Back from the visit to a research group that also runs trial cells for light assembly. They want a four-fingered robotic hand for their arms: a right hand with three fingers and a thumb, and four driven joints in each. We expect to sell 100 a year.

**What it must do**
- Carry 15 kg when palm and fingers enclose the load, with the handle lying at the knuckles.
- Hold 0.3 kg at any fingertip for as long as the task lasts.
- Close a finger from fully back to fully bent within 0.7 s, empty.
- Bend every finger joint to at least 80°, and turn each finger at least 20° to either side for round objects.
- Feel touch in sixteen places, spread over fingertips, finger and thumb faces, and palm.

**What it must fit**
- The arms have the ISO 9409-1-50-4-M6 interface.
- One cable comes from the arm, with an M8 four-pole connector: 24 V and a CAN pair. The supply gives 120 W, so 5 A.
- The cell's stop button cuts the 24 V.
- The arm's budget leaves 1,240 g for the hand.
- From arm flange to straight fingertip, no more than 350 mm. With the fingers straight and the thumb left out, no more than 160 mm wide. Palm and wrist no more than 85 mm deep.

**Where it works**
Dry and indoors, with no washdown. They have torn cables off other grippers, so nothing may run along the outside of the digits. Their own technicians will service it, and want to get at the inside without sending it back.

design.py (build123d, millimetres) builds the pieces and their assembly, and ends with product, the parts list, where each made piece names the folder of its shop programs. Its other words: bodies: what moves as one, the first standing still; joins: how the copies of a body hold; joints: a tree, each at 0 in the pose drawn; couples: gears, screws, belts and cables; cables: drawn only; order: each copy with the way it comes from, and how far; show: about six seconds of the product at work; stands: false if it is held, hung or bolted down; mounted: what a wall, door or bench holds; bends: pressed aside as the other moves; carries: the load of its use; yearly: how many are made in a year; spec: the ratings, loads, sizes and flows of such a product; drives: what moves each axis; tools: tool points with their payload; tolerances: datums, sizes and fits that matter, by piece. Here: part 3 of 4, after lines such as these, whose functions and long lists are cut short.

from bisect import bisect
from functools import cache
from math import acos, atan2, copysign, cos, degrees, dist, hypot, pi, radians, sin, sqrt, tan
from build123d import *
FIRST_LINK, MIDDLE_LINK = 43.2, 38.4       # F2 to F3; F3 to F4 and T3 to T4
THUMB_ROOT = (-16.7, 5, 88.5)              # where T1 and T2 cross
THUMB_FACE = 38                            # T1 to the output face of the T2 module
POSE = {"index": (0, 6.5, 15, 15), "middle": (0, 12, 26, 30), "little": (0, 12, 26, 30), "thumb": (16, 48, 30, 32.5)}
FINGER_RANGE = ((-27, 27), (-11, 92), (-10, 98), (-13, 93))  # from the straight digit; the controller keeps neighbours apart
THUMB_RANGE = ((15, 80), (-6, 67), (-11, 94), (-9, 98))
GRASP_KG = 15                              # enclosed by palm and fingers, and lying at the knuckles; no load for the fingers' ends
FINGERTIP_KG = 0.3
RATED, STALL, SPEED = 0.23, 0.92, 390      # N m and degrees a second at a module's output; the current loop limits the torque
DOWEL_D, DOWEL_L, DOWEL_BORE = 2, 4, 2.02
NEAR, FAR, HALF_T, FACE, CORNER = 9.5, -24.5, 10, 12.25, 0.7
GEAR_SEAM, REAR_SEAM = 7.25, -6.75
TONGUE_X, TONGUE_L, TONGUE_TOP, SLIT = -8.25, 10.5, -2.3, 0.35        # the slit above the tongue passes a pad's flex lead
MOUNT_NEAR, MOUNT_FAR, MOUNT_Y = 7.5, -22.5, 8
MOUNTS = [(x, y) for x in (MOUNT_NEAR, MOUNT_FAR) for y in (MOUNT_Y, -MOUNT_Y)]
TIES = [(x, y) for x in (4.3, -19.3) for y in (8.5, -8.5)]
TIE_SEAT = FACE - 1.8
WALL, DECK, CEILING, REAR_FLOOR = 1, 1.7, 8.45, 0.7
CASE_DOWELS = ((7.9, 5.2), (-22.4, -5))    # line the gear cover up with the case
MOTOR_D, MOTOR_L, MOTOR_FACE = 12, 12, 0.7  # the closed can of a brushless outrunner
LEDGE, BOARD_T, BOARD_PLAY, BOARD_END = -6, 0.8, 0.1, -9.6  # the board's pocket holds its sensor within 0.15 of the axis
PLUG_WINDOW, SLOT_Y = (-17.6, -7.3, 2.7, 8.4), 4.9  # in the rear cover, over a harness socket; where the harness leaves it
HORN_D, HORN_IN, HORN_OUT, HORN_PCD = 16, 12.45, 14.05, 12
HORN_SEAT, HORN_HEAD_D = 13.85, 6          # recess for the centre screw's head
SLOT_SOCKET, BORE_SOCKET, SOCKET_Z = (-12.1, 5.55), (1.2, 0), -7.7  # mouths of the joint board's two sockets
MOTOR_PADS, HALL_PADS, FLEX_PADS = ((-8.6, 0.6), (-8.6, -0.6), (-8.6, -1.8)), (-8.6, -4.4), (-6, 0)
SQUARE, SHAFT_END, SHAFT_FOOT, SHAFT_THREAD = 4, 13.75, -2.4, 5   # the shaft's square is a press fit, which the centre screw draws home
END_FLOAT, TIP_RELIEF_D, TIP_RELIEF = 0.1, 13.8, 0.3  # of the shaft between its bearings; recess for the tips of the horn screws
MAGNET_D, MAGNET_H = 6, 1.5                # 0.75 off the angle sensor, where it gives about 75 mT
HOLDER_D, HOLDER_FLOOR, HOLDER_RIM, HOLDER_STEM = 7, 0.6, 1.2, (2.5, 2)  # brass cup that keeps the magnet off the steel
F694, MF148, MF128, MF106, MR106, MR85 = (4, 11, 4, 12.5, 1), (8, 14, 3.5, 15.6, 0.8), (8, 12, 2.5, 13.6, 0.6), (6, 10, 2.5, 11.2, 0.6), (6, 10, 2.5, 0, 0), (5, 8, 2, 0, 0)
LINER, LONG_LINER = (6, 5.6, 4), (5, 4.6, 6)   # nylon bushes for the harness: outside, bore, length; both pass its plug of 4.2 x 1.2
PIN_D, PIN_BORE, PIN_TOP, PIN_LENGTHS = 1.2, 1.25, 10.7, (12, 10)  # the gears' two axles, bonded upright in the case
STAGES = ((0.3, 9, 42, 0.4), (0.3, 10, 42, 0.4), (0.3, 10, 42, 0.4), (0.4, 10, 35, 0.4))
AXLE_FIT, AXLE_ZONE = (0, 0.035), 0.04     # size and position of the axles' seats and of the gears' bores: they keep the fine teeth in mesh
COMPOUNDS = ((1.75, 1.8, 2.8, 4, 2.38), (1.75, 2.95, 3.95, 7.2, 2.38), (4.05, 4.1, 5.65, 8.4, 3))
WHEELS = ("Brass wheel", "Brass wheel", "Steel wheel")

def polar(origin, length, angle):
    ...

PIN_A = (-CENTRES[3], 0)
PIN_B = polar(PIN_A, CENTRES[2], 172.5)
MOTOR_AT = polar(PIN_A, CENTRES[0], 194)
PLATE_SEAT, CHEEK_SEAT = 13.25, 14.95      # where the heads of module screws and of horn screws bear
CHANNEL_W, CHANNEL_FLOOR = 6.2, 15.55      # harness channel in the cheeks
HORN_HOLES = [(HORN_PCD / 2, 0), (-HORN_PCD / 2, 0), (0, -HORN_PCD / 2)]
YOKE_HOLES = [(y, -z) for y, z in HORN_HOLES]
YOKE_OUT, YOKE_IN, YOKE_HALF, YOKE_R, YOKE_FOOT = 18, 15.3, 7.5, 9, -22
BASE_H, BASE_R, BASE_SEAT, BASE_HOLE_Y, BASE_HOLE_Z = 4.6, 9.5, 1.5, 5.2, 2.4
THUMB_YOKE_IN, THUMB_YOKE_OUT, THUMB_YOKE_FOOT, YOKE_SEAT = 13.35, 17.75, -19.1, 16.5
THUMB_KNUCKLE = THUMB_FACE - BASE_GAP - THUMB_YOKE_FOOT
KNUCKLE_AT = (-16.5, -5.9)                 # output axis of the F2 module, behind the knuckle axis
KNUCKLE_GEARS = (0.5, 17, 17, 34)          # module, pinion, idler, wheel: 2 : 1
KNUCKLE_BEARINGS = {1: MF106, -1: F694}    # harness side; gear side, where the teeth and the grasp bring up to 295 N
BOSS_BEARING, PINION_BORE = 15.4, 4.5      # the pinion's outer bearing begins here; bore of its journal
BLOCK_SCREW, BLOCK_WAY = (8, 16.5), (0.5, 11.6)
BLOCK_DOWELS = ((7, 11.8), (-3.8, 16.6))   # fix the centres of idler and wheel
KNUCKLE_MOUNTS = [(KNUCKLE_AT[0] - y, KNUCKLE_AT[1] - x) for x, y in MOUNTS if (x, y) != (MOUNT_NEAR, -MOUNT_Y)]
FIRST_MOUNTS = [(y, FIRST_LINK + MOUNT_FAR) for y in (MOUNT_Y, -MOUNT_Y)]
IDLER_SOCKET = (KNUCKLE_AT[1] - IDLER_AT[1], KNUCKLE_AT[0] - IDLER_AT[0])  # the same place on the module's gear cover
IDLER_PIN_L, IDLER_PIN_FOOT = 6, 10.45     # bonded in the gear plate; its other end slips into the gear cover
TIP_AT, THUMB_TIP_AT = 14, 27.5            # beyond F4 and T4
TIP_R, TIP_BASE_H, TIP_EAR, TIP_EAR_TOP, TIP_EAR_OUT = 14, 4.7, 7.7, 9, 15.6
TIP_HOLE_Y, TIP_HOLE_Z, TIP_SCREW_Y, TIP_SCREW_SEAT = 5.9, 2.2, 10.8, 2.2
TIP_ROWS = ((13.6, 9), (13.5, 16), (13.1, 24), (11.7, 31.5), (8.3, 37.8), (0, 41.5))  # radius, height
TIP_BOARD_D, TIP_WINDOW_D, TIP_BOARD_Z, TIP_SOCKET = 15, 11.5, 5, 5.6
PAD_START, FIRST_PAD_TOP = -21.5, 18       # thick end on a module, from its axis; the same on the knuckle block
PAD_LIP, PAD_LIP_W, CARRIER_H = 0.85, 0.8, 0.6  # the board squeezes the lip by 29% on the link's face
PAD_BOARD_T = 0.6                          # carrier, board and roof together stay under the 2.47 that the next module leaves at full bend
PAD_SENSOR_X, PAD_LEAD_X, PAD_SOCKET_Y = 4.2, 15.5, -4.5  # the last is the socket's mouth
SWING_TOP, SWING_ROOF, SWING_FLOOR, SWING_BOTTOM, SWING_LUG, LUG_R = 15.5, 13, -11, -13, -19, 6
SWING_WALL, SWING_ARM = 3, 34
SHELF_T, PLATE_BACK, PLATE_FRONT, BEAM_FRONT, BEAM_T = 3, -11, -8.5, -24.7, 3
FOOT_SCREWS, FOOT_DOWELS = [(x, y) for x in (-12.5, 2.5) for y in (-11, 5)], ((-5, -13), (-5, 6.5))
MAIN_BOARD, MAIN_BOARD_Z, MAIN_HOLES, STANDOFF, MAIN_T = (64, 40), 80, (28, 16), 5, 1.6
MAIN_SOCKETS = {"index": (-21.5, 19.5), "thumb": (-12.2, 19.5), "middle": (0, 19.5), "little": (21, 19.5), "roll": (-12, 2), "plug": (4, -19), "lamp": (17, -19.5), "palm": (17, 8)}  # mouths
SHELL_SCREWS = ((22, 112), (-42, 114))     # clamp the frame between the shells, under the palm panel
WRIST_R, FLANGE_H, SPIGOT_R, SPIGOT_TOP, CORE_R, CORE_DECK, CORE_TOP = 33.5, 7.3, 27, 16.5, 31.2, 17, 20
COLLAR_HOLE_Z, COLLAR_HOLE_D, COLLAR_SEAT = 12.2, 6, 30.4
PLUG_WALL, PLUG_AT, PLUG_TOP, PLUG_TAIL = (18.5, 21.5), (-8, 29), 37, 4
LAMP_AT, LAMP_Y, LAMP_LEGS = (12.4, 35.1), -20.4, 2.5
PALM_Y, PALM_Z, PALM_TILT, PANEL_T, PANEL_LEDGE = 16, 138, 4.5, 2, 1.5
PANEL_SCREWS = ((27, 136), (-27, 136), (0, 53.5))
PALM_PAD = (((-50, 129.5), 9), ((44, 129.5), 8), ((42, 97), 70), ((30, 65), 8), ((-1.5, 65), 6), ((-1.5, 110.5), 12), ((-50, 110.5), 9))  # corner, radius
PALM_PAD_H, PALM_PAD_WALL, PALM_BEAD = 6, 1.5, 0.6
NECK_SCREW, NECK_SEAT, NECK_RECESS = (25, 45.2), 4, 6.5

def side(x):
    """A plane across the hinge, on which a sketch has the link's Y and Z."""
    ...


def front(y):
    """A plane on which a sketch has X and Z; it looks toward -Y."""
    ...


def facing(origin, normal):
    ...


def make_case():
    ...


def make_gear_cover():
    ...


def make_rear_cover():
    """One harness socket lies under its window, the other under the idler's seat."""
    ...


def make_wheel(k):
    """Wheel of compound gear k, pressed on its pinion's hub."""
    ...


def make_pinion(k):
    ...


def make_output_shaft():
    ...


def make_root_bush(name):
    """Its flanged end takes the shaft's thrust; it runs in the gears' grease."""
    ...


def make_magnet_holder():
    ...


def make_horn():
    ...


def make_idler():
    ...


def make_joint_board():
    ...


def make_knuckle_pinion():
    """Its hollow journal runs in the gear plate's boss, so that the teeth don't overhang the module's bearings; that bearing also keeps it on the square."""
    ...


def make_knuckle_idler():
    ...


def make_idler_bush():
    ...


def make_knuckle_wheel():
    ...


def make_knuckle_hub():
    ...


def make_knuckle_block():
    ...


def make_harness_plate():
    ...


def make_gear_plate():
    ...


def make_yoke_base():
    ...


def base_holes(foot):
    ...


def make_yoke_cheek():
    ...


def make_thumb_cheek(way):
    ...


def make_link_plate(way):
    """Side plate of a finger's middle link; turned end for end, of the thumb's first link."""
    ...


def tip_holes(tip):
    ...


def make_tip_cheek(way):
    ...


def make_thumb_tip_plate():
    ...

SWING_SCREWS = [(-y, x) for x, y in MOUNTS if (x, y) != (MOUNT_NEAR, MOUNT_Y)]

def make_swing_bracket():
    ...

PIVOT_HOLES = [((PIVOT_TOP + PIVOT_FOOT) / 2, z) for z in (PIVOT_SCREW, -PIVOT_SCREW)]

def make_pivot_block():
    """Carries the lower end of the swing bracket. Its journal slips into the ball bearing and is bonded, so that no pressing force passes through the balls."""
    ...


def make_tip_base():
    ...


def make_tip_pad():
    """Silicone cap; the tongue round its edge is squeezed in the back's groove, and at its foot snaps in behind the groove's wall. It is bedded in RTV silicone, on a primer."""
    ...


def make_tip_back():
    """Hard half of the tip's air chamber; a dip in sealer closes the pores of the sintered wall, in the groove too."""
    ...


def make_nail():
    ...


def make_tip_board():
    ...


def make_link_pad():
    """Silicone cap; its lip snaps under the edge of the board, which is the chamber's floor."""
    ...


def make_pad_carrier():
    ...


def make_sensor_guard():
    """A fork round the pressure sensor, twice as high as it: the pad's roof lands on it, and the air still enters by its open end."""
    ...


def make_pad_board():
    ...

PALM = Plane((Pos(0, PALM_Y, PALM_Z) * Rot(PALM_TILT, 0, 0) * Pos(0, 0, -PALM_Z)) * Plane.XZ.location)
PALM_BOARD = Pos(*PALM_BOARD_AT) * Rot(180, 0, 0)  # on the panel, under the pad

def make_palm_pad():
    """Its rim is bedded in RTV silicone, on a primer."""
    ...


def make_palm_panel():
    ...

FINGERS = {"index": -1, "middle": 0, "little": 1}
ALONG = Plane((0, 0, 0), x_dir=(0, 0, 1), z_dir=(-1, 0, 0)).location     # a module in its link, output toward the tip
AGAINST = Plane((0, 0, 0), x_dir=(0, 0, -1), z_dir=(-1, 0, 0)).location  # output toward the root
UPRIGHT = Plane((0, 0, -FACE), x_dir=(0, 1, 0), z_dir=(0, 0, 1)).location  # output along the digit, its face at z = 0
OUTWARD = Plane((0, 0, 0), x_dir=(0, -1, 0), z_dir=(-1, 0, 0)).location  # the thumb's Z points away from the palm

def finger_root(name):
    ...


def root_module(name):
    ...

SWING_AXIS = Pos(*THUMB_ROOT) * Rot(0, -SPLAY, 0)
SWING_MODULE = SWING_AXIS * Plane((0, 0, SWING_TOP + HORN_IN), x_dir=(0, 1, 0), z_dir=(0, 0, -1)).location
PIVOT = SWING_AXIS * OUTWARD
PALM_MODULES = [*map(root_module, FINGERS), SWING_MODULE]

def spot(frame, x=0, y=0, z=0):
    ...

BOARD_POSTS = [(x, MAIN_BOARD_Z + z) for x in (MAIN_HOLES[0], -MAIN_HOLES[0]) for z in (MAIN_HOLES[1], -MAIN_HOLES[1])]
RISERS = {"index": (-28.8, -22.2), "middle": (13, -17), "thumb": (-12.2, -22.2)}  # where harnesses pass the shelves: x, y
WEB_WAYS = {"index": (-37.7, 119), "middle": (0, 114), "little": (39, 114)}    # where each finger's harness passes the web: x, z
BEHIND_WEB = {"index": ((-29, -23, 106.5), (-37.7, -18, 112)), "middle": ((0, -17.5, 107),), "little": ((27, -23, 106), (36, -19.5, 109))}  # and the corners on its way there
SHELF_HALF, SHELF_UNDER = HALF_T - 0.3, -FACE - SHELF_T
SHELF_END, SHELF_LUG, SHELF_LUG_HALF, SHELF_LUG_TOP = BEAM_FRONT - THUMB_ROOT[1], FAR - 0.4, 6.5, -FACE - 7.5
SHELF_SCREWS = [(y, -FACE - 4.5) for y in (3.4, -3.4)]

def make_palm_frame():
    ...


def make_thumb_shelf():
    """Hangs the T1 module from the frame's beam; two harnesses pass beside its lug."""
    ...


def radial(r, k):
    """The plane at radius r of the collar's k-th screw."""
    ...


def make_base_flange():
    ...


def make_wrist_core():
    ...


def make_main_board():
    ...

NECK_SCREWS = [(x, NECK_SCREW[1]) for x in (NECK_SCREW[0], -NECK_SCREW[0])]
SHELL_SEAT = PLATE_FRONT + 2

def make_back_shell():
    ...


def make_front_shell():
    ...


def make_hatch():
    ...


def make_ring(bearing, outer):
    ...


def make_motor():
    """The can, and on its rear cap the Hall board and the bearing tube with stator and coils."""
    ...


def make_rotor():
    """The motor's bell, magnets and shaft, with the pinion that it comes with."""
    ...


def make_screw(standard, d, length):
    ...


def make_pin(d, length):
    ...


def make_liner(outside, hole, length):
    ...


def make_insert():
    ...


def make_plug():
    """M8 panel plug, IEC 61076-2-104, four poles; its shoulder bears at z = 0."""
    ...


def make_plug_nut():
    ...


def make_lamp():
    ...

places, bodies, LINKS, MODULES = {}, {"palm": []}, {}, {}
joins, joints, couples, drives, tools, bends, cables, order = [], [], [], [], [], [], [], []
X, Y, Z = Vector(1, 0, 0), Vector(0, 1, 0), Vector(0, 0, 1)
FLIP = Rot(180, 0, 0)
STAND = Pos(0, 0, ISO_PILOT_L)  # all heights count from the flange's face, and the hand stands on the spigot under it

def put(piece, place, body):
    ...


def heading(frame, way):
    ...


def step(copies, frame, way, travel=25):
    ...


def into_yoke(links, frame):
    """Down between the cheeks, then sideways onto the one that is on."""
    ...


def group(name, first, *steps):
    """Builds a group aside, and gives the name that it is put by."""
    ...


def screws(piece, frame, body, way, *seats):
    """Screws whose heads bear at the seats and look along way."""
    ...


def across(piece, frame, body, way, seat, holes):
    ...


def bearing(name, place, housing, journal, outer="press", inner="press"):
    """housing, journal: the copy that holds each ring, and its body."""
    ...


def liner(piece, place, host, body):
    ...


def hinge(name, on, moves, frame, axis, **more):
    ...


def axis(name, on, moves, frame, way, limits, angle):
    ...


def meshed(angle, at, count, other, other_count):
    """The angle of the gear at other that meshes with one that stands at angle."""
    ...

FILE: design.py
def module(name, frame, body, output, angle, drive, sense=1, head="Horn", idler=False, ratio=1, bushed=False):
    """A drive module in frame; its output stands at angle, and turns sense times the joint named drive."""
    def carrier(ball, bush, place, host, inner):
        if not bushed:
            return bearing(ball, place, (host, body), (shaft, output), inner=inner)
        joins.append([put(bush, place, body), host, "press"])
        return last(bush)

    turn = frame * Rot(0, 0, angle)
    centres = (MOTOR_AT, PIN_A, PIN_B, PIN_A, (0, 0))
    case, cover, rear = (put(piece, frame, body) for piece in ("Module case", "Gear cover", "Rear cover"))
    shaft = put("Output shaft", turn, output)
    wheel, phase, leader, gears = shaft, angle, drive, []
    for k in (3, 2, 1, 0):
        _, pinion_teeth, wheel_teeth, _ = STAGES[k]
        at, gear = frame * Pos(*centres[k]), f"{name} gear {k}" if k else f"{name} rotor"
        spin = Rot(0, 0, meshed(phase, centres[k + 1], wheel_teeth, centres[k], pinion_teeth))
        pinion = put(f"Pinion {k}", at * spin, gear) if k else put("Motor rotor", at * Pos(0, 0, MOTOR_FACE) * spin, gear)
        hinge(gear, body, gear, at * Pos(0, 0, COMPOUNDS[k - 1][2] if k else DECK), Z)
        couples.append({"follows": gear, "drive": leader, "ratio": -wheel_teeth / pinion_teeth * (sense if k == 3 else 1), "between": [pinion, wheel]})
        if k:
            wheel, phase, leader = put(WHEELS[k - 1], at * Pos(0, 0, COMPOUNDS[k - 1][1]), gear), 0, gear
            joins.append([wheel, pinion, "press"])
            gears.insert(0, step(group(gear, pinion, step(wheel, frame, -Z, 8)), frame, Z))
    motor, board = put("Motor", frame * Pos(*MOTOR_AT, MOTOR_FACE), body), put("Joint board", frame * Pos(0, 0, LEDGE - BOARD_T), body)
    holder, magnet = put("Magnet holder", turn, output), put("Encoder magnet", turn * Pos(0, 0, SHAFT_FOOT - HOLDER_FLOOR - MAGNET_H), output)
    pins = [put(piece, frame * Pos(*at, PIN_TOP - length), body) for piece, at, length in zip(("Long gear pin", "Gear pin"), (PIN_A, PIN_B), PIN_LENGTHS)]
    joins.extend([copy, host, "glue"] for copy, host in ((motor, case), (holder, shaft), (magnet, holder), (board, case), *((pin, case) for pin in pins)))  # the board on two dabs of silicone, which peel
    drives.append({"joint": name, "by": [motor, pinion], "rated": RATED * ratio, "peak": STALL * ratio, "speed": SPEED / ratio, "brake": False})
    closed = group(f"{name} cover", cover, step(carrier("Bearing MF148", "Cover bush", frame * Pos(0, 0, CEILING + MF148[2]) * FLIP, cover, "glue"), frame, -Z, 8))
    steps = [step(carrier("Bearing F694", "Case bush", frame * Pos(0, 0, DECK - F694[2]), case, "press"), frame, Z), step([motor, pinion], frame, -Z), step(pins, frame, Z),
             step([put("Dowel 2x4", frame * Pos(*at, GEAR_SEAM - DOWEL_L / 2), body) for at in CASE_DOWELS], frame, Z), *gears, step(shaft, frame, Z), step(closed, frame, Z)]
    if head:
        steps.append(step(put(head, turn, output), frame, Z))
        joins.append([last(head), shaft, "press"])
    if head == "Horn":
        steps.append(screws("Screw M3x4", turn, output, Z, (0, 0, HORN_SEAT)))
    steps += [step(group(f"{name} magnet", holder, step(magnet, frame, -Z, 8)), frame, -Z), step(board, frame, -Z), step(rear, frame, -Z),
              screws("Screw M1.6x20", frame, body, Z, *((*at, TIE_SEAT) for at in TIES))]
    if idler:  # the idler goes in last, with the harness through it and plugged in
        disc = put("Idler", turn * FLIP, output)
        rings = bearing("Bearing MF128", frame * Pos(0, 0, MF128[2] + TIP_RELIEF - FACE) * FLIP, (rear, body), (disc, output))
        bush = liner("Harness bush", turn * FLIP * Pos(0, 0, HORN_OUT + 0.1 - LINER[2]), disc, output)
        steps.append(step(group(f"{name} idler", disc, step(rings, frame, Z, 8), bush), frame, -Z))
    MODULES[name] = (body, frame, output, turn)
    return group(f"{name} module", case, *steps)


def last(piece, but=0):
    return f"{piece}-{len(places[piece]) - but}"


def sensor_board(frame, body):
    """A pad's board in frame, and the guard that is bonded on it."""
    board, guard = put("Pad board", frame, body), put("Sensor guard", frame * Pos(0, 0, PAD_BOARD_T), body)
    joins.append([guard, board, "glue"])
    return board, [step(board, frame, Z, 8), step(guard, frame, Z, 8)]


def link_pad(name, frame, body, host):
    """A pressure pad in frame, bonded on host."""
    carrier, pad = put("Pad carrier", frame, body), put("Link pad", frame, body)
    board, steps = sensor_board(frame * Pos(0, 0, CARRIER_H), body)
    joins.extend([[carrier, host, "glue"], [board, carrier, "glue"], [pad, board, "snap"]])
    return step(group(name, carrier, *steps, step(pad, frame, Z, 10)), frame, Z, 12)


def squeezed(pad, *others):
    """From about 82 degrees of a bend on, the next link folds the hollow pad in; no hard parts come nearer than its roof is thick."""
    bends.extend([pad, other] for other in others)


def housing(case):
    return [case.replace("Module case", piece) for piece in ("Module case", "Gear cover", "Rear cover")]


def pad_on(link, start, way):
    """Frame of a pad whose thick end lies at z = start and whose thin end points along way."""
    return link * Plane((0, HALF_T, start), x_dir=(0, 0, way), z_dir=(0, 1, 0)).location


def fingertip(name, frame, body):
    base, back, nail, pad = (put(piece, frame, body) for piece in ("Tip base", "Tip back", "Nail", "Tip pad"))
    board = put("Tip board", frame * Pos(0, 0, TIP_BOARD_Z), body)
    inserts = [put("Insert M2", frame * Pos(0, y, TIP_BASE_H) * FLIP, body) for y in (TIP_SCREW_Y, -TIP_SCREW_Y)]
    joins.extend([[nail, back, "glue"], [pad, back, "snap"], [board, back, "glue"], *([insert, back, "press"] for insert in inserts)])  # the knurled inserts are set with heat
    tools.append({"on": pad, "at": spot(STAND * frame, 0, TIP_ROWS[2][0], TIP_ROWS[2][1]), "payload_kg": FINGERTIP_KG})
    return group(f"{name} tip", back, step(inserts, frame, -Z, 8), step(board, frame, -Z, 8), step(nail, frame, Vector(0, -1, 0.5).normalized()), step(pad, frame, Y), step(base, frame, -Z, 8),
                 screws("Screw M2x5", frame, body, -Z, *((0, y, TIP_SCREW_SEAT) for y in (TIP_SCREW_Y, -TIP_SCREW_Y))))


def yoke_base(frame, body):
    seat = BASE_SEAT + CHEEK_SEAT - HORN_OUT
    return [step(put("Yoke base", frame, body), frame, Z), screws("Screw M1.6x2.5", frame, body, Z, *((*polar((0, 0), HORN_PCD / 2, 90 * k), seat) for k in range(4)))]


def plate(piece, frame, body, way):
    return step(put(piece, frame, body), frame, X * way, 12)


def hand(way):
    return "right" if way > 0 else "left"


def finger(name):
    """Builds a finger on its F1 module."""
    root, (swing, knuckle, second, third) = finger_root(name), POSE[name]
    yoke = root * Rot(0, 0, swing)
    first = yoke * Rot(-knuckle, 0, 0)
    middle = first * Pos(0, 0, FIRST_LINK) * Rot(-second, 0, 0)
    end = middle * Pos(0, 0, MIDDLE_LINK) * Rot(-third, 0, 0)
    b1, b2, b3, b4, shaft, idler = (f"{name} {part}" for part in ("yoke", "first link", "middle link", "end link", "knuckle pinion", "knuckle idler"))
    f1, f2, f3, f4 = (f"{name} F{k}" for k in (1, 2, 3, 4))
    LINKS[name] = ((b1, yoke), (b2, first), (b3, middle), (b4, end))
    for joint, on, (moves, frame), way, limits, angle in zip((f1, f2, f3, f4), ("palm", b1, b2, b3), LINKS[name], (Z, -X, -X, -X), FINGER_RANGE, POSE[name]):
        axis(joint, on, moves, frame, way, limits, angle)

    drive = first * Pos(0, *KNUCKLE_AT) * AGAINST
    _, z_pinion, z_idler, z_wheel = KNUCKLE_GEARS
    idler_angle = meshed(-knuckle, (KNUCKLE_AT[1], KNUCKLE_AT[0]), z_wheel, IDLER_SOCKET, z_idler)
    hinge(idler, b2, idler, drive * Pos(*IDLER_SOCKET, HORN_OUT), Z)
    hinge(shaft, b2, shaft, drive * Pos(0, 0, HORN_OUT), Z)
    m1 = module(f1, root_module(name), "palm", b1, swing, f1, bushed=True)
    m2 = module(f2, drive, b2, shaft, meshed(idler_angle, IDLER_SOCKET, z_idler, (0, 0), z_pinion), shaft, head="Knuckle pinion", ratio=z_wheel / z_pinion)
    m3 = module(f3, first * Pos(0, 0, FIRST_LINK) * ALONG, b2, b3, second, f3, idler=True)
    case3 = last("Module case")
    m4 = module(f4, middle * Pos(0, 0, MIDDLE_LINK) * ALONG, b3, b4, third, f4, idler=True)
    block, wheel, hub = put("Knuckle block", first, b2), put("Knuckle wheel", yoke * AGAINST, b1), put("Knuckle hub", yoke * AGAINST * FLIP, b1)
    gear, bush = (put(piece, drive * Pos(*IDLER_SOCKET) * Rot(0, 0, idler_angle), idler) for piece in ("Knuckle idler", "Idler bush"))
    joins.append([bush, gear, "press"])
    couples.extend([{"follows": idler, "drive": f2, "ratio": z_wheel / z_idler, "between": [gear, wheel]},
                    {"follows": shaft, "drive": idler, "ratio": -z_idler / z_pinion, "between": [last("Knuckle pinion"), gear]}])

    steps = []
    for way, piece, journal in ((1, "Bearing MF106", hub), (-1, "Bearing F694", wheel)):
        steps += [step(bearing(piece, first * facing((way * (FACE - KNUCKLE_BEARINGS[way][2]), 0, 0), X * way).location, (block, b2), (journal, b1)), first, X * way, 8),
                  step([put("Dowel 2x4", first * facing((way * (FACE - DOWEL_L / 2), *at), X * way).location, b2) for at in BLOCK_DOWELS], first, X * way, 8), step(journal, first, X * way, 8)]
    steps += [liner("Long harness bush", first * side(YOKE_IN - LONG_LINER[2]).location, hub, b1), liner("Long harness bush", first * side(FACE - LONG_LINER[2]).location * Pos(*BLOCK_WAY), block, b2)]
    ties, lid = KNUCKLE_MOUNTS + FIRST_MOUNTS + [BLOCK_SCREW], put("Gear plate", first, b2)
    rings = bearing("Bearing MR106", drive * Pos(0, 0, BOSS_BEARING), (lid, b2), (last("Knuckle pinion"), shaft), "glue")
    pin = put("Idler pin", drive * Pos(*IDLER_SOCKET, IDLER_PIN_FOOT), b2)
    joins.append([pin, lid, "glue"])
    closed = group(f"{name} gear plate", lid, *(step(copies, first, X, 10) for copies in (rings, pin, group(idler, gear, step(bush, drive, Z, 8)))))
    steps += [plate("Harness plate", first, b2, 1), step(m2, first, -Y), step(m3, first, Z), across("Screw M1.6x4", first, b2, 1, PLATE_SEAT, ties),
              step(closed, first, -X, 12), across("Screw M1.6x4", first, b2, -1, PLATE_SEAT, ties)]
    mounts = [(y, MIDDLE_LINK + MOUNT_FAR) for y in (MOUNT_Y, -MOUNT_Y)]
    for way in (1, -1):
        steps += [plate(f"Link plate {hand(way)}", middle, b3, way), across("Screw M1.6x2.5", middle, b3, way, CHEEK_SEAT, HORN_HOLES), *([step(m4, middle, -X)] if way > 0 else []),
                  across("Screw M1.6x4", middle, b3, way, PLATE_SEAT, mounts)]
    tip = fingertip(name, end * Pos(0, 0, TIP_AT), b4)
    for way in (1, -1):
        steps += [plate(f"Tip cheek {hand(way)}", end, b4, way), across("Screw M1.6x2.5", end, b4, way, CHEEK_SEAT, HORN_HOLES), *([step(tip, end, Z)] if way > 0 else []),
                  across("Screw M1.6x4", end, b4, way, PLATE_SEAT + 0.35, tip_holes(TIP_AT))]
    steps += [link_pad(f"{name} pad 1", pad_on(first, FIRST_PAD_TOP, -1), b2, block), link_pad(f"{name} pad 2", pad_on(first, FIRST_LINK + PAD_START, 1), b2, case3),
              link_pad(f"{name} pad 3", pad_on(middle, MIDDLE_LINK + PAD_START, 1), b3, last("Module case"))]
    links = group(f"{name} links", block, *steps)
    squeezed(last("Link pad", 1), *housing(last("Module case")), last("Link pad"))
    squeezed(last("Link pad"), last("Tip base"), last("Tip back"))

    steps = yoke_base(yoke * Pos(0, 0, YOKE_FOOT), b1)
    for way in (1, -1):
        steps += [step(put("Yoke cheek", yoke * Rot(0, 0, 90 - 90 * way), b1), yoke, X * way, 12), across("Screw M1.6x6", yoke, b1, way, YOKE_SEAT, base_holes(YOKE_FOOT)),
                  *([into_yoke(links, yoke)] if way > 0 else []), across("Screw M1.6x4", yoke, b1, way, YOKE_SEAT, YOKE_HOLES)]
    return group(f"{name} finger", m1, *steps)


def thumb():
    """Builds the thumb on its swing bracket; gives the T1 module, and the steps that put the thumb on it."""
    swing, roll, first_angle, second = POSE["thumb"]
    root = SWING_AXIS * Rot(0, 0, -swing) * OUTWARD
    yoke = root * Pos(0, 0, THUMB_KNUCKLE) * Rot(0, 0, roll)
    first = yoke * Rot(-first_angle, 0, 0)
    end = first * Pos(0, 0, MIDDLE_LINK) * Rot(-second, 0, 0)
    b1, b2, b3, b4 = (f"thumb {part}" for part in ("root", "yoke", "first link", "end link"))
    t1, t2, t3, t4 = (f"thumb T{k}" for k in (1, 2, 3, 4))
    LINKS["thumb"] = ((b1, root), (b2, yoke), (b3, first), (b4, end))
    for joint, on, (moves, frame), way, limits, angle in zip((t1, t2, t3, t4), ("palm", b1, b2, b3), LINKS["thumb"], (-Y, Z, -X, -X), THUMB_RANGE, POSE["thumb"]):
        axis(joint, on, moves, frame, way, limits, angle)
    m1, bracket = module(t1, SWING_MODULE, "palm", b1, swing, t1, head=None), put("Swing bracket", root, b1)
    joins.append([bracket, last("Output shaft"), "press"])
    m2 = module(t2, root * Pos(0, 0, THUMB_FACE) * UPRIGHT, b1, b2, roll, t2, bushed=True)
    m3 = module(t3, first * AGAINST, b3, b2, -first_angle, t3, -1, idler=True)
    case3 = last("Module case")
    m4 = module(t4, end * AGAINST, b4, b3, -second, t4, -1, idler=True)

    mounts, turned_round = [(y, -MOUNT_FAR) for y in (MOUNT_Y, -MOUNT_Y)], first * Pos(0, 0, MIDDLE_LINK) * Rot(0, 180, 0)
    tip, steps = fingertip("thumb", end * Pos(0, 0, THUMB_TIP_AT), b4), []
    for way in (1, -1):
        steps += [step(put("Thumb tip plate", end * Rot(0, 0, 90 - 90 * way), b4), end, X * way, 12), across("Screw M1.6x4", end, b4, way, PLATE_SEAT, mounts),
                  *([step(tip, end, Z)] if way > 0 else []), across("Screw M1.6x4", end, b4, way, PLATE_SEAT + 0.35, tip_holes(THUMB_TIP_AT))]
    for way in (1, -1):
        steps += [plate(f"Link plate {hand(way)}", turned_round, b3, way), across("Screw M1.6x2.5", turned_round, b3, way, CHEEK_SEAT, HORN_HOLES),
                  *([step(m3, turned_round, -X)] if way > 0 else []), across("Screw M1.6x4", first, b3, -way, PLATE_SEAT, mounts)]
    steps += [link_pad("thumb pad 1", pad_on(first, -PAD_START, -1), b3, case3), link_pad("thumb pad 2", pad_on(end, -PAD_START, -1), b4, last("Module case"))]
    links = group("thumb links", m4, *steps)

    steps = [step(m2, root, Z, 30), screws("Screw M1.6x6", root, b1, -Z, *((*at, THUMB_FACE - 2 * FACE - SWING_WALL) for at in SWING_SCREWS)), *yoke_base(yoke * Pos(0, 0, THUMB_YOKE_FOOT), b2)]
    for way in (1, -1):
        steps += [plate(f"Thumb cheek {hand(way)}", yoke, b2, way), across("Screw M1.6x6", yoke, b2, way, YOKE_SEAT, base_holes(THUMB_YOKE_FOOT)),
                  *([into_yoke(links, yoke)] if way > 0 else []), across("Screw M1.6x4", yoke, b2, way, YOKE_SEAT, YOKE_HOLES)]
    squeezed(last("Link pad", 1), last("Yoke base"))
    squeezed(last("Link pad"), *housing(case3), last("Link pad", 1))
    rings = bearing("Bearing MR85", root * facing((0, SWING_LUG, 0), Y).location, (bracket, b1), (put("Pivot block", PIVOT, "palm"), "palm"), inner="glue")
    return m1, [step(group("thumb", bracket, *steps), root, -Y, 30), screws("Screw M3x5", root, b1, -Y, (0, SWING_ROOF, 0)), step(rings, root, -Y, 10)]


HOME = Location()
MAIN_PLACE = Plane((0, PLATE_BACK - STANDOFF, MAIN_BOARD_Z), x_dir=(1, 0, 0), z_dir=(0, -1, 0)).location
PLUG_PLACE = side(PLUG_WALL[0]).location * Pos(*PLUG_AT)
LAMP_PLACE = front(LAMP_Y).location * Pos(*LAMP_AT)
PALM_PLACE = PALM.location


def palm():
    """Mounts the digits on the frame, and closes the shells round it."""
    def fixed(piece, place=HOME):
        return put(piece, place, "palm")

    def mounted(place):
        return screws("Screw M1.6x6", place, "palm", -Z, *((*at, SHELF_UNDER) for at in MOUNTS))

    def inserts(host, *seats):
        names = [fixed("Insert M2", seat) for seat in seats]
        joins.extend([name, host, "press"] for name in names)  # knurled, and set with heat
        return names

    frame = fixed("Palm frame")
    fingers, (swing, digit) = [finger(name) for name in FINGERS], thumb()
    hung = group("swing drive", swing, step(fixed("Thumb shelf", SWING_MODULE), SWING_MODULE, -Z), mounted(SWING_MODULE), *digit)
    steps = [liner("Harness bush", front((PLATE_FRONT + PLATE_BACK + LINER[2]) / 2).location * Pos(*WEB_WAYS[name]), frame, "palm") for name in ("index", "little")]
    for name, place in zip(fingers, PALM_MODULES):
        steps += [step(name, place, Z, 30), mounted(place)]
    steps += [step(hung, HOME, Y, 50), screws("Screw M2.5x8", SWING_MODULE, "palm", -X, *((SHELF_END - BEAM_T, *at) for at in SHELF_SCREWS)),
              {"put": ["Pivot block-1"], "path": [heading(PIVOT, -Y * 3), (0, 40, 0)]},
              screws("Screw M2.5x8", PIVOT, "palm", X, *((THUMB_ROOT[1] - PLATE_BACK, *at) for at in PIVOT_HOLES)),
              step(fixed("Main board", MAIN_PLACE), HOME, -Y), screws("Screw M2x6", HOME, "palm", -Y, *((x, PLATE_BACK - STANDOFF - MAIN_T, z) for x, z in BOARD_POSTS))]
    core = group("wrist", fixed("Wrist core"), step(fixed("Plug", PLUG_PLACE), HOME, -X), step(fixed("Plug nut", PLUG_PLACE * Pos(0, 0, PLUG_WALL[1] - PLUG_WALL[0])), HOME, X),
                 step([fixed("Dowel 2x4", Pos(*at, CORE_TOP - DOWEL_L / 2)) for at in FOOT_DOWELS], HOME, Z))
    skeleton = group("skeleton", frame, *steps, step(core, HOME, -Z), screws("Screw M4x10", HOME, "palm", -Z, *((*at, CORE_DECK) for at in FOOT_SCREWS)))

    back, fore, hatch, lamp = fixed("Back shell"), fixed("Front shell"), fixed("Wrist hatch"), fixed("Status lamp", LAMP_PLACE)
    seats = [facing((x, y, z), Y).location for y, row in ((-1.5, NECK_SCREWS), (PLATE_BACK, SHELL_SCREWS)) for x, z in row]
    rear = group("back", back, step(inserts(back, *seats), HOME, Y), step(lamp, HOME, Y))
    face = group("front", fore, step(inserts(fore, *(PALM_PLACE * Pos(*at, PANEL_T) * FLIP for at in PANEL_SCREWS)), PALM_PLACE, -Z))
    panel, pad = fixed("Palm panel", PALM_PLACE), fixed("Palm pad", PALM_PLACE)
    board, steps = sensor_board(PALM_PLACE * PALM_BOARD, "palm")
    joins.extend([[lamp, back, "glue"], [hatch, back, "snap"], [hatch, fore, "snap"], [pad, panel, "snap"], [board, panel, "glue"]])
    tools.append({"on": pad, "at": spot(STAND * PALM_PLACE, 0, PALM_PAD[0][0][1], -PALM_PAD_H), "payload_kg": GRASP_KG})  # borne by palm and closed fingers together
    skin = group("palm panel", panel, *steps, step(pad, PALM_PLACE, -Z))
    order.extend([{"put": [fixed("Base flange")]}, step(skeleton, HOME, Z, 30), step(rear, HOME, -Y, 50), step(face, HOME, Y, 70),
                  screws("Screw M2x8", HOME, "palm", Y, *((x, y, z) for y, row in ((NECK_SEAT, NECK_SCREWS), (SHELL_SEAT, SHELL_SCREWS)) for x, z in row)),
                  *(screws("Screw M3x8", radial(COLLAR_SEAT, k).location, "palm", Z, (0, 0, 0)) for k in range(4)), step(hatch, HOME, -X),
                  step(skin, PALM_PLACE, -Z, 40), screws("Countersunk screw M2x5", PALM_PLACE, "palm", -Z, *((*at, 0) for at in PANEL_SCREWS))])


palm()


# ================================================================ wiring
# Rails.  +24 V, 5 A: from the outside supply by the M8 plug, through the 5 A fuse and the bus switch of the main board, then through a 1.6 A fuse to each digit.
#         +3.3 V, 0.6 A: step-down converter on the main board, for its controller, the CAN transceiver, the lamp and the palm's sensor.
#         +3.3 V, 19 mA: for controller, sensors, Hall latches and LED; from a regulator on each joint board, which its case cools, and from a step-down module on each tip board.
# Motors. Each of the 16 is brushless, and hangs by three leads on the three DRV8231A of its own joint board, which read its current and chop it at 0.61 A.
#         A flat lead of five ways carries +3.3 V, return and the signals of its three Hall latches, by which the board's controller commutates it.
#         The board's current loop holds the winding to the peak torque: 0.47 A, and 0.51 A at F2, whose added stage has losses of its own.
#         The board's overload timer folds that back to a quarter, the rated torque, after 2 s at the peak, and a thermistor beside the motor switches it off at 80 C.
#         The main controller holds each digit's supply to 1.5 A, and the sum to 4 A.
# Angles. The MT6701 on each joint board reads the magnet on the output shaft; it needs no cable.
# Touch.  Each joint board with a pad, and the main board, has a flat lead that plugs into a socket under the pad's board; a tip's sensor is on its tip board.
#         The lead is 0.12 thick, and uses contacts 1, 3, 5 and 7 of the socket's seven: +3.3 V, SDA, SCL and return. It runs without a twist, and its
#         solder lands are plated through, so that it can leave a module by either side.
#         The lead's spare length lets the pad or the palm panel stand off while it is plugged, and then lies in a loop inside.
#         Near the end of a bend the next link leans on a pad; the controller learns that pressure by joint angle with the hand empty, and takes it off.
# Digits. A harness runs from board to board as far as the tip: 24 V, return and data, up to 0.6 A at rated torque and 1.5 A with four motors at their peak.
#         Each length is three high-flex PTFE wires (AWG 30 of 25 x 0.05 copper alloy, 2 A) between two keyed plugs, and every bush and window passes a plug.
#         The plugs are pressed in from outside the closed module, by the rear cover's window and by the idler's seat, before idler and side plate go on;
#         a bead of silicone behind each takes the strain. Behind each idler 31 of the harness lie free, so that 108 degrees strain a strand by 0.15%.
# Stop.   The outside stop button opens the 24 V supply; the controller opens the bus switch when CAN falls silent. There are no brakes.
HARNESS_D, LEAD_D, SUPPLY_D, FLEX_T = 1.1, 0.5, 1.2, 0.12
POCKET_Z, CHANNEL_Z, HUB_SIDE, SLIT_Z = -FACE - 0.8, 0.57 - CHANNEL_FLOOR, 1.2, TONGUE_TOP - SLIT / 2
BEND, LEAD_TOP = 3.1 * HARNESS_D, HALF_T + CARRIER_H / 2
BORE_SIDE = BEND - BORE_SOCKET[0]


def via(body, frame, *points):
    return [(body, Vector(spot(STAND * frame, *point))) for point in points]


def cable(d, corners, finish="black rubber"):
    """A cable through the corners, with each bend 3.1 diameters in radius, or tighter where there is less room."""
    radius, through = 3.1 * d, []
    points = [point for _, point in corners]
    ways = [(b - a).normalized() for a, b in zip(points, points[1:])]
    wanted = [0, *(radius * tan(radians(a.get_angle(b)) / 2) for a, b in zip(ways, ways[1:])), 0]
    for k, way in enumerate(ways):
        length = (points[k + 1] - points[k]).length
        share = min(length / max(wanted[k] + wanted[k + 1], 0.01), 1)
        start, end = points[k] + way * wanted[k] * share, points[k + 1] - way * wanted[k + 1] * share
        through.append([corners[k][0], tuple(start), tuple(way)])
        if (end - start).length > 0.3:
            through.append([corners[k + 1][0], tuple(end), tuple(way)])
    cables.append({"d": d, "finish": finish, "through": through})


def from_slot(name, depth=POCKET_Z):
    """From a joint board's socket out by the window in the rear cover."""
    (x, y), (body, frame, _, _) = SLOT_SOCKET, MODULES[name]
    return via(body, frame, (x, y, SOCKET_Z), (x - BEND, SLOT_Y, SOCKET_Z), (x - BEND, SLOT_Y, depth))


def from_bore(name, depth):
    """From a joint board's socket out by the empty seat of an idler."""
    body, frame, _, _ = MODULES[name]
    return via(body, frame, (*BORE_SOCKET, SOCKET_Z), (-BORE_SIDE, 0, SOCKET_Z), (-BORE_SIDE, 0, depth))


def through_idler(name):
    """From a joint board's socket round a loose loop under the board, and out on the axis. The loop winds and unwinds like a clock spring."""
    body, frame, output, turn = MODULES[name]
    z, far = CHANNEL_Z + 2 * BEND, -2 * BEND
    return via(body, frame, (*BORE_SOCKET, SOCKET_Z), (far, 0, z), (far, far, z), (0, far, z), (0, 0, z)) + via(output, turn, (0, 0, CHANNEL_Z))


def from_main(name, reach, height=MAIN_T + 0.9):
    x, y = MAIN_SOCKETS[name]
    return via("palm", MAIN_PLACE, (x, y, height), (x, y + reach, height))


def along_link(near, far):
    _, _, output, turn = MODULES[near]
    cable(HARNESS_D, through_idler(near) + via(output, turn, (13, 0, CHANNEL_Z), (17.6, SLOT_Y - 0.6, POCKET_Z)) + from_slot(far)[::-1])


def into_tip(link, at):
    body, frame = link
    return via(body, frame, (-CHANNEL_Z, 0, at + 3), (9, 0, at + TIP_BOARD_Z - 0.9), (TIP_SOCKET, 0, at + TIP_BOARD_Z - 0.9))


def pad_lead(name, way):
    """A module's flat lead, from the slit above its tongue round its spare loop to the board; way: the module's side that the pad is on."""
    body, frame, _, _ = MODULES[name]
    x, low = FLEX_PADS[0], LEDGE + FLEX_T / 2
    return via(body, frame, (x, way * LEAD_TOP, SLIT_Z), (x, way * 7, SLIT_Z), (x, way * -6, SLIT_Z - 0.5), (x, way * -6, low + 1), (x, way * -1.5, low + 1), (x, 0, low))


def pad_cable(name, way):
    body, frame, _, _ = MODULES[name]
    cable(FLEX_T, via(body, frame, (FLEX_PADS[0], way * LEAD_TOP, -way * PAD_SOCKET_Y)) + pad_lead(name, way), "#b8742a plastic")


def wire_finger(name):
    f1, f2, f3, f4 = (f"{name} F{k}" for k in (1, 2, 3, 4))
    (b1, yoke), (b2, first), _, tip = LINKS[name]
    root, under, (x, z) = finger_root(name), SHELF_UNDER - 3.5, WEB_WAYS[name]
    cable(HARNESS_D, from_main(name, 1.8) + via("palm", HOME, *BEHIND_WEB[name], (x, -16, z), (x, -5, z)) + from_bore(f1, under - 0.5)[::-1])

    low = spot(MODULES[f1][1], 0, -13, under)
    riser = RISERS.get(name, (low[0], -15.5))
    groove = YOKE_IN + 0.9
    cable(HARNESS_D, from_slot(f1, under) + via("palm", HOME, (*riser, low[2]), (*riser, 135.5)) + via("palm", root, (13, 3, -38), (13, 7.5, -31.5))
          + via(b1, yoke, (12.8, 0, -28.5), (12.8, 0, -20), (groove, 0, -13), (groove, 0, HUB_SIDE)) + via(b2, first, (4.6, 0, HUB_SIDE), (4.6, 1.6, BLOCK_WAY[1]), (-POCKET_Z, 1.6, BLOCK_WAY[1]), (-POCKET_Z, -8.5, 11.4),
          (-POCKET_Z, KNUCKLE_AT[0], 3)) + from_bore(f2, POCKET_Z)[::-1])
    cable(HARNESS_D, from_slot(f2) + via(b2, first, (-POCKET_Z, -14, 13.3), (-POCKET_Z, -1.6, 13.3), (-POCKET_Z, SLOT_Y - 0.3, 23)) + from_slot(f3)[::-1])
    along_link(f3, f4)
    cable(HARNESS_D, through_idler(f4) + into_tip(tip, TIP_AT))

    slot = FIRST_PAD_TOP - PAD_LEAD_X
    cable(FLEX_T, via(b2, first, (-PAD_SOCKET_Y, LEAD_TOP, slot), (-SLIT_Z, LEAD_TOP, slot), (-SLIT_Z, 3, slot)) + pad_lead(f2, -1)[1:], "#b8742a plastic")
    for module_name in (f3, f4):
        pad_cable(module_name, 1)

def wire_thumb():
    t1, t2, t3, t4 = (f"thumb T{k}" for k in (1, 2, 3, 4))
    (b1, root), (b2, yoke), _, (b4, end) = LINKS["thumb"]
    over, riser = SHELF_UNDER - 3.5, RISERS["thumb"]
    cable(HARNESS_D, from_main("thumb", 2.2) + via("palm", HOME, (*riser, 106), (*riser, spot(SWING_MODULE, 0, 0, over)[2])) + from_slot(t1, over)[::-1])
    cable(HARNESS_D, from_main("roll", -5, -0.9) + via("palm", HOME, (-7, -14.5, 71), (-7, -5.5, 71), (-19, -5.5, 76)) + via(b1, root, (8.5, -1.2, -1), (0, -BORE_SIDE, 3)) + from_bore(t2, -FACE - 3)[::-1])
    window, duct = THUMB_FACE - 2 * FACE - 1.2, NEAR + 1.7
    bight = ((-7.5, duct, 21), (-7.5, duct, 29))  # 17 of slack lie loose in the duct; T2's range draws 8
    cable(HARNESS_D, from_slot(t2, -FACE - 1.2) + via(b1, root, (2.4, SLOT_SOCKET[0] - BEND, window), (2.4, duct, window), *bight, (11.5, duct + 0.5, 27), (12.5, duct - 1, 33))
          + via(b2, yoke, (-CHANNEL_Z, 0, THUMB_YOKE_FOOT - 2), (-CHANNEL_Z, 0, -8)) + through_idler(t3)[::-1])
    along_link(t4, t3)
    cable(HARNESS_D, from_slot(t4) + via(b4, end, (-CHANNEL_Z, 0, 23.5)) + into_tip((b4, end), THUMB_TIP_AT))
    for module_name in (t3, t4):
        pad_cable(module_name, -1)


def wire_palm():
    x, y = MAIN_SOCKETS["plug"]
    for across_, up, finish in ((1, -1, "red rubber"), (-1, -1, "black rubber"), (1, 1, "white rubber"), (-1, 1, "blue rubber")):
        rise = PLUG_WALL[0] - PLUG_TAIL - 4.8 + 0.9 * up
        cable(SUPPLY_D, via("palm", PLUG_PLACE, (1.1 * across_, 1.1 * up, -PLUG_TAIL)) + via("palm", HOME, (rise, PLUG_AT[0] + 1.1 * across_, PLUG_AT[1] + 1.1 * up), (rise, -20 + 1.1 * across_, 43 + up))
              + via("palm", MAIN_PLACE, (x + 1.5 * up, y - 10, MAIN_T + 3.7 - 1.5 * across_), (x + 1.5 * up, y, MAIN_T + 3.7 - 1.5 * across_)), finish)
    x, y = MAIN_SOCKETS["lamp"]
    for way, finish in ((1, "red rubber"), (-1, "black rubber")):
        cable(LEAD_D, via("palm", LAMP_PLACE, *((way * LAMP_LEGS / 2, *at) for at in ((0, -4), (0, -6), (4.5, -6)))) + via("palm", MAIN_PLACE, *((x + way * 0.6, y - drop, MAIN_T + 0.9) for drop in (14, 0))), finish)
    main_x, main_y = MAIN_SOCKETS["palm"]
    loop = ((8, 66), (-3, 66), (-3, MAIN_BOARD_Z + main_y + 5))  # y, z; it lets the panel come 45 off
    cable(FLEX_T, via("palm", PALM_PLACE * PALM_BOARD, (PAD_LEAD_X, PAD_SOCKET_Y, -CARRIER_H / 2), (PAD_LEAD_X, 0, -CARRIER_H / 2), (PAD_LEAD_X, 0, -5))
          + via("palm", HOME, *((main_x, y, z) for y, z in loop)) + via("palm", MAIN_PLACE, (main_x, main_y + 5, -FLEX_T / 2), (main_x, main_y, -FLEX_T / 2)), "#b8742a plastic")
    rear = MOTOR_FACE - MOTOR_L + LEAD_D
    for body, frame, _, _ in MODULES.values():
        for (x, y), d, finish in (*zip(MOTOR_PADS, [LEAD_D] * 3, ("red rubber", "black rubber", "blue rubber")), (HALL_PADS, FLEX_T, "#b8742a plastic")):
            tab = MOTOR_AT[0] + sqrt((MOTOR_D / 2) ** 2 - (y - MOTOR_AT[1]) ** 2)
            cable(d, via(body, frame, (tab, y, rear), (x, y, rear), (x, y, LEDGE - BOARD_T)), finish)


for digit in FINGERS:
    wire_finger(digit)
wire_thumb()
wire_palm()

if __name__ == "__main__":
    assembly = Compound(children=[
        *[place * make_base_flange() for place in places["Base flange"]],  # Base flange
        *[place * make_wrist_core() for place in places["Wrist core"]],  # Wrist core
        *[place * make_palm_frame() for place in places["Palm frame"]],  # Palm frame
        *[place * make_thumb_shelf() for place in places["Thumb shelf"]],  # Thumb shelf
        *[place * make_pivot_block() for place in places["Pivot block"]],  # Pivot block
        *[place * make_swing_bracket() for place in places["Swing bracket"]],  # Swing bracket
        *[place * make_main_board() for place in places["Main board"]],  # Main board
        *[place * make_back_shell() for place in places["Back shell"]],  # Back shell
        *[place * make_front_shell() for place in places["Front shell"]],  # Front shell
        *[place * make_hatch() for place in places["Wrist hatch"]],  # Wrist hatch
        *[place * make_palm_panel() for place in places["Palm panel"]],  # Palm panel
        *[place * make_palm_pad() for place in places["Palm pad"]],  # Palm pad
        *[place * make_case() for place in places["Module case"]],  # Module case
        *[place * make_gear_cover() for place in places["Gear cover"]],  # Gear cover
        *[place * make_rear_cover() for place in places["Rear cover"]],  # Rear cover
        *[place * make_wheel(0) for place in places["Brass wheel"]],  # Brass wheel
        *[place * make_wheel(2) for place in places["Steel wheel"]],  # Steel wheel
        *[place * make_pinion(0) for place in places["Pinion 1"]],  # Pinion 1
        *[place * make_pinion(1) for place in places["Pinion 2"]],  # Pinion 2
        *[place * make_pinion(2) for place in places["Pinion 3"]],  # Pinion 3
        *[place * make_output_shaft() for place in places["Output shaft"]],  # Output shaft
        *[place * make_magnet_holder() for place in places["Magnet holder"]],  # Magnet holder
        *[place * make_horn() for place in places["Horn"]],  # Horn
        *[place * make_idler() for place in places["Idler"]],  # Idler
        *[place * make_joint_board() for place in places["Joint board"]],  # Joint board
        *[place * make_knuckle_pinion() for place in places["Knuckle pinion"]],  # Knuckle pinion
        *[place * make_knuckle_idler() for place in places["Knuckle idler"]],  # Knuckle idler
        *[place * make_idler_bush() for place in places["Idler bush"]],  # Idler bush
        *[place * make_knuckle_wheel() for place in places["Knuckle wheel"]],  # Knuckle wheel
        *[place * make_knuckle_hub() for place in places["Knuckle hub"]],  # Knuckle hub
        *[place * make_knuckle_block() for place in places["Knuckle block"]],  # Knuckle block
        *[place * make_gear_plate() for place in places["Gear plate"]],  # Gear plate
        *[place * make_harness_plate() for place in places["Harness plate"]],  # Harness plate
        *[place * make_yoke_base() for place in places["Yoke base"]],  # Yoke base
        *[place * make_yoke_cheek() for place in places["Yoke cheek"]],  # Yoke cheek
        *[place * make_thumb_cheek(1) for place in places["Thumb cheek right"]],  # Thumb cheek right
        *[place * make_thumb_cheek(-1) for place in places["Thumb cheek left"]],  # Thumb cheek left
        *[place * make_link_plate(1) for place in places["Link plate right"]],  # Link plate right
        *[place * make_link_plate(-1) for place in places["Link plate left"]],  # Link plate left
        *[place * make_tip_cheek(1) for place in places["Tip cheek right"]],  # Tip cheek right
        *[place * make_tip_cheek(-1) for place in places["Tip cheek left"]],  # Tip cheek left
        *[place * make_thumb_tip_plate() for place in places["Thumb tip plate"]],  # Thumb tip plate
        *[place * make_tip_base() for place in places["Tip base"]],  # Tip base
        *[place * make_tip_back() for place in places["Tip back"]],  # Tip back
        *[place * make_nail() for place in places["Nail"]],  # Nail
        *[place * make_tip_pad() for place in places["Tip pad"]],  # Tip pad
        *[place * make_tip_board() for place in places["Tip board"]],  # Tip board
        *[place * make_link_pad() for place in places["Link pad"]],  # Link pad
        *[place * make_pad_carrier() for place in places["Pad carrier"]],  # Pad carrier
        *[place * make_pad_board() for place in places["Pad board"]],  # Pad board
        *[place * make_sensor_guard() for place in places["Sensor guard"]],  # Sensor guard
        *[place * make_root_bush("Case bush") for place in places["Case bush"]],  # Case bush
        *[place * make_root_bush("Cover bush") for place in places["Cover bush"]],  # Cover bush
        *[place * make_motor() for place in places["Motor"]],  # Motor
        *[place * make_rotor() for place in places["Motor rotor"]],  # Motor rotor
        *[place * make_pin(MAGNET_D, MAGNET_H) for place in places["Encoder magnet"]],  # Encoder magnet
        *[place * make_pin(PIN_D, PIN_LENGTHS[0]) for place in places["Long gear pin"]],  # Long gear pin
        *[place * make_pin(PIN_D, PIN_LENGTHS[1]) for place in places["Gear pin"]],  # Gear pin
        *[place * make_pin(2, IDLER_PIN_L) for place in places["Idler pin"]],  # Idler pin
        *[place * make_pin(DOWEL_D, DOWEL_L) for place in places["Dowel 2x4"]],  # Dowel 2x4
        *[place * make_ring(F694, True) for place in places["Bearing F694 outer ring"]],  # Bearing F694 outer ring
        *[place * make_ring(F694, False) for place in places["Bearing F694 inner ring"]],  # Bearing F694 inner ring
        *[place * make_ring(MF148, True) for place in places["Bearing MF148 outer ring"]],  # Bearing MF148 outer ring
        *[place * make_ring(MF148, False) for place in places["Bearing MF148 inner ring"]],  # Bearing MF148 inner ring
        *[place * make_ring(MF128, True) for place in places["Bearing MF128 outer ring"]],  # Bearing MF128 outer ring
        *[place * make_ring(MF128, False) for place in places["Bearing MF128 inner ring"]],  # Bearing MF128 inner ring
        *[place * make_ring(MR85, True) for place in places["Bearing MR85 outer ring"]],  # Bearing MR85 outer ring
        *[place * make_ring(MR85, False) for place in places["Bearing MR85 inner ring"]],  # Bearing MR85 inner ring
        *[place * make_ring(MF106, True) for place in places["Bearing MF106 outer ring"]],  # Bearing MF106 outer ring
        *[place * make_ring(MF106, False) for place in places["Bearing MF106 inner ring"]],  # Bearing MF106 inner ring
        *[place * make_ring(MR106, True) for place in places["Bearing MR106 outer ring"]],  # Bearing MR106 outer ring
        *[place * make_ring(MR106, False) for place in places["Bearing MR106 inner ring"]],  # Bearing MR106 inner ring
        *[place * make_screw("ISO7045", 1.6, 2.5) for place in places["Screw M1.6x2.5"]],  # Screw M1.6x2.5
        *[place * make_screw("ISO7045", 1.6, 4) for place in places["Screw M1.6x4"]],  # Screw M1.6x4
        *[place * make_screw("ISO7045", 1.6, 6) for place in places["Screw M1.6x6"]],  # Screw M1.6x6
        *[place * make_screw("ISO7045", 2, 5) for place in places["Screw M2x5"]],  # Screw M2x5
        *[place * make_screw("ISO7045", 2, 6) for place in places["Screw M2x6"]],  # Screw M2x6
        *[place * make_screw("ISO4762", 2, 8) for place in places["Screw M2x8"]],  # Screw M2x8
        *[place * make_screw("ISO7380", 2.5, 8) for place in places["Screw M2.5x8"]],  # Screw M2.5x8
        *[place * make_screw("ISO7380", 3, 4) for place in places["Screw M3x4"]],  # Screw M3x4
        *[place * make_screw("ISO7380", 3, 5) for place in places["Screw M3x5"]],  # Screw M3x5
        *[place * make_screw("ISO7380", 3, 8) for place in places["Screw M3x8"]],  # Screw M3x8
        *[place * make_screw("ISO4762", 4, 10) for place in places["Screw M4x10"]],  # Screw M4x10
        *[place * make_screw("ISO7045", 1.6, 20) for place in places["Screw M1.6x20"]],  # Screw M1.6x20
        *[place * make_screw("ISO10642", 2, 5) for place in places["Countersunk screw M2x5"]],  # Countersunk screw M2x5
        *[place * make_insert() for place in places["Insert M2"]],  # Insert M2
        *[place * make_plug() for place in places["Plug"]],  # Plug
        *[place * make_plug_nut() for place in places["Plug nut"]],  # Plug nut
        *[place * make_liner(*LINER) for place in places["Harness bush"]],  # Harness bush
        *[place * make_liner(*LONG_LINER) for place in places["Long harness bush"]],  # Long harness bush
        *[place * make_lamp() for place in places["Status lamp"]],  # Status lamp
    ])

ALU, HARD_ALU, BRASS, BRONZE = "aluminium 6061-T6", "aluminium 7075-T6", "brass C360", "phosphor bronze"
CASE_STEEL, TURNING_STEEL, SHEET_ALU = "case-hardening steel 16MnCr5", "free-cutting steel 11SMnPb30", "aluminium 5052-H32"
BLACK, DEEP_BLACK, PAD_BLACK, WHITE, PCB = "#2e2e30 anodised aluminium", "#161618 anodised aluminium", "#1d1d1f plastic", "#f2f2f4 paint", "green plastic"
LIT_BLUE = "#0a48d8 plastic"
MOTOR = "brushless servo outrunner motor 0905 (iron stator 9x5, 9 slots, 12 poles) with Hall sensors in a 12x12 can, 24 V 0.51 A, 32 ohm, 5.1 mN m peak, 19000 rpm, with 9-tooth pinion"  # wound to order


def made(folder, material, finish):
    return {"folder": folder, "material": material, "finish": finish}


def gear_centres(datums, *holes):
    """Tolerances of a piece whose holes carry the gears' axles, or run on them."""
    return {"general": "ISO 2768-mK", "datums": datums, "features": [{"at": at, "d": PIN_BORE, "size": AXLE_FIT, "position": AXLE_ZONE} for at in holes]}


def posed(seconds, **digits):
    return {"move": {f"{name} {'T' if name == 'thumb' else 'F'}{k + 1}": angle - POSE[name][k] for name, angles in digits.items() for k, angle in enumerate(angles)}, "seconds": seconds}


product = {
    "name": "Four-fingered robot hand",
    "yearly": 100,
    "pieces": {
        "Base flange": made("base_flange", ALU, DEEP_BLACK),
        "Wrist core": made("wrist_core", HARD_ALU, BLACK),
        "Palm frame": made("palm_frame", ALU, BLACK),
        "Thumb shelf": made("thumb_shelf", HARD_ALU, BLACK),
        "Pivot block": made("pivot_block", ALU, BLACK),
        "Swing bracket": made("swing_bracket", HARD_ALU, BLACK),
        "Main board": made("main_board", "FR4", PCB),
        "Back shell": made("back_shell", "PA12", WHITE),
        "Front shell": made("front_shell", "PA12", WHITE),
        "Wrist hatch": made("wrist_hatch", "PA12", WHITE),
        "Palm panel": made("palm_panel", "PA12", PAD_BLACK),
        "Palm pad": made("palm_pad", "silicone", PAD_BLACK),
        "Module case": made("module_case", ALU, BLACK),
        "Gear cover": made("gear_cover", ALU, BLACK),
        "Rear cover": made("rear_cover", ALU, BLACK),
        "Brass wheel": made("brass_wheel", BRASS, "brass"),
        "Steel wheel": made("steel_wheel", CASE_STEEL, "steel"),
        "Pinion 1": made("pinion_1", BRONZE, "bronze"),
        "Pinion 2": made("pinion_2", CASE_STEEL, "steel"),
        "Pinion 3": made("pinion_3", CASE_STEEL, "steel"),
        "Output shaft": made("output_shaft", CASE_STEEL, "steel"),
        "Magnet holder": made("magnet_holder", BRASS, "brass"),
        "Horn": made("horn", TURNING_STEEL, "blackened steel"),
        "Idler": made("idler", TURNING_STEEL, "blackened steel"),
        "Joint board": made("joint_board", "FR4", PCB),
        "Knuckle pinion": made("knuckle_pinion", CASE_STEEL, "blackened steel"),
        "Knuckle idler": made("knuckle_idler", CASE_STEEL, "steel"),
        "Idler bush": made("idler_bush", BRONZE, "bronze"),
        "Knuckle wheel": made("knuckle_wheel", CASE_STEEL, "blackened steel"),
        "Knuckle hub": made("knuckle_hub", HARD_ALU, BLACK),
        "Knuckle block": made("knuckle_block", ALU, BLACK),
        "Gear plate": made("gear_plate", ALU, BLACK),
        "Harness plate": made("harness_plate", ALU, BLACK),
        "Yoke base": made("yoke_base", HARD_ALU, BLACK),
        "Yoke cheek": made("yoke_cheek", HARD_ALU, BLACK),
        "Thumb cheek right": made("thumb_cheek_right", HARD_ALU, BLACK),
        "Thumb cheek left": made("thumb_cheek_left", HARD_ALU, BLACK),
        "Link plate right": made("link_plate_right", HARD_ALU, BLACK),
        "Link plate left": made("link_plate_left", HARD_ALU, BLACK),
        "Tip cheek right": made("tip_cheek_right", HARD_ALU, BLACK),
        "Tip cheek left": made("tip_cheek_left", HARD_ALU, BLACK),
        "Thumb tip plate": made("thumb_tip_plate", HARD_ALU, BLACK),
        "Tip base": made("tip_base", ALU, BLACK),
        "Tip back": made("tip_back", "PA12", "#3c3c3e paint"),
        "Nail": made("nail", "PA12", WHITE),
        "Tip pad": made("tip_pad", "silicone", LIT_BLUE),
        "Tip board": made("tip_board", "FR4", PCB),
        "Link pad": made("link_pad", "silicone", PAD_BLACK),
        "Pad carrier": made("pad_carrier", SHEET_ALU, "aluminium"),
        "Pad board": made("pad_board", "FR4", PCB),
        "Sensor guard": made("sensor_guard", SHEET_ALU, "aluminium"),
        "Case bush": made("case_bush", BRONZE, "bronze"),
        "Cover bush": made("cover_bush", BRONZE, "bronze"),
        "Motor": {"bought": MOTOR, "material": "steel", "finish": "steel", "grams": 4.4},
        "Motor rotor": {"bought": MOTOR, "material": "steel", "finish": "steel", "grams": 2.1},
        "Encoder magnet": {"bought": "neodymium magnet N42 6 x 1.5, magnetised across its diameter", "material": "steel", "finish": "chrome", "grams": 0.32},
        "Long gear pin": {"bought": "hardened dowel pin ISO 8734 1.2x12", "material": "steel", "finish": "steel", "grams": 0.11},
        "Gear pin": {"bought": "hardened dowel pin ISO 8734 1.2x10", "material": "steel", "finish": "steel", "grams": 0.09},
        "Idler pin": {"bought": "hardened dowel pin ISO 8734 2x6", "material": "steel", "finish": "steel", "grams": 0.15},
        "Dowel 2x4": {"bought": "ISO2338 2x4"},
        "Bearing F694 outer ring": {"bought": "ball bearing F694 4x11x4, flanged", "material": "steel", "finish": "steel", "grams": 0.95},
        "Bearing F694 inner ring": {"bought": "ball bearing F694 4x11x4, flanged", "material": "steel", "finish": "steel", "grams": 0.95},
        "Bearing MF148 outer ring": {"bought": "ball bearing MF148 8x14x3.5, flanged", "material": "steel", "finish": "steel", "grams": 0.95},
        "Bearing MF148 inner ring": {"bought": "ball bearing MF148 8x14x3.5, flanged", "material": "steel", "finish": "steel", "grams": 0.95},
        "Bearing MF128 outer ring": {"bought": "ball bearing MF128 8x12x2.5, flanged", "material": "steel", "finish": "steel", "grams": 0.43},
        "Bearing MF128 inner ring": {"bought": "ball bearing MF128 8x12x2.5, flanged", "material": "steel", "finish": "steel", "grams": 0.43},
        "Bearing MR85 outer ring": {"bought": "ball bearing MR85 5x8x2", "material": "steel", "finish": "steel", "grams": 0.14},
        "Bearing MR85 inner ring": {"bought": "ball bearing MR85 5x8x2", "material": "steel", "finish": "steel", "grams": 0.14},
        "Bearing MF106 outer ring": {"bought": "ball bearing MF106 6x10x2.5, flanged", "material": "steel", "finish": "steel", "grams": 0.32},
        "Bearing MF106 inner ring": {"bought": "ball bearing MF106 6x10x2.5, flanged", "material": "steel", "finish": "steel", "grams": 0.32},
        "Bearing MR106 outer ring": {"bought": "ball bearing MR106 6x10x2.5", "material": "steel", "finish": "steel", "grams": 0.27},
        "Bearing MR106 inner ring": {"bought": "ball bearing MR106 6x10x2.5", "material": "steel", "finish": "steel", "grams": 0.27},
        "Screw M1.6x2.5": {"bought": "ISO7045 M1.6x2.5", "finish": "blackened steel"},
        "Screw M1.6x4": {"bought": "ISO7045 M1.6x4", "finish": "blackened steel"},
        "Screw M1.6x6": {"bought": "ISO7045 M1.6x6", "finish": "blackened steel"},
        "Screw M2x5": {"bought": "ISO7045 M2x5", "finish": "blackened steel"},
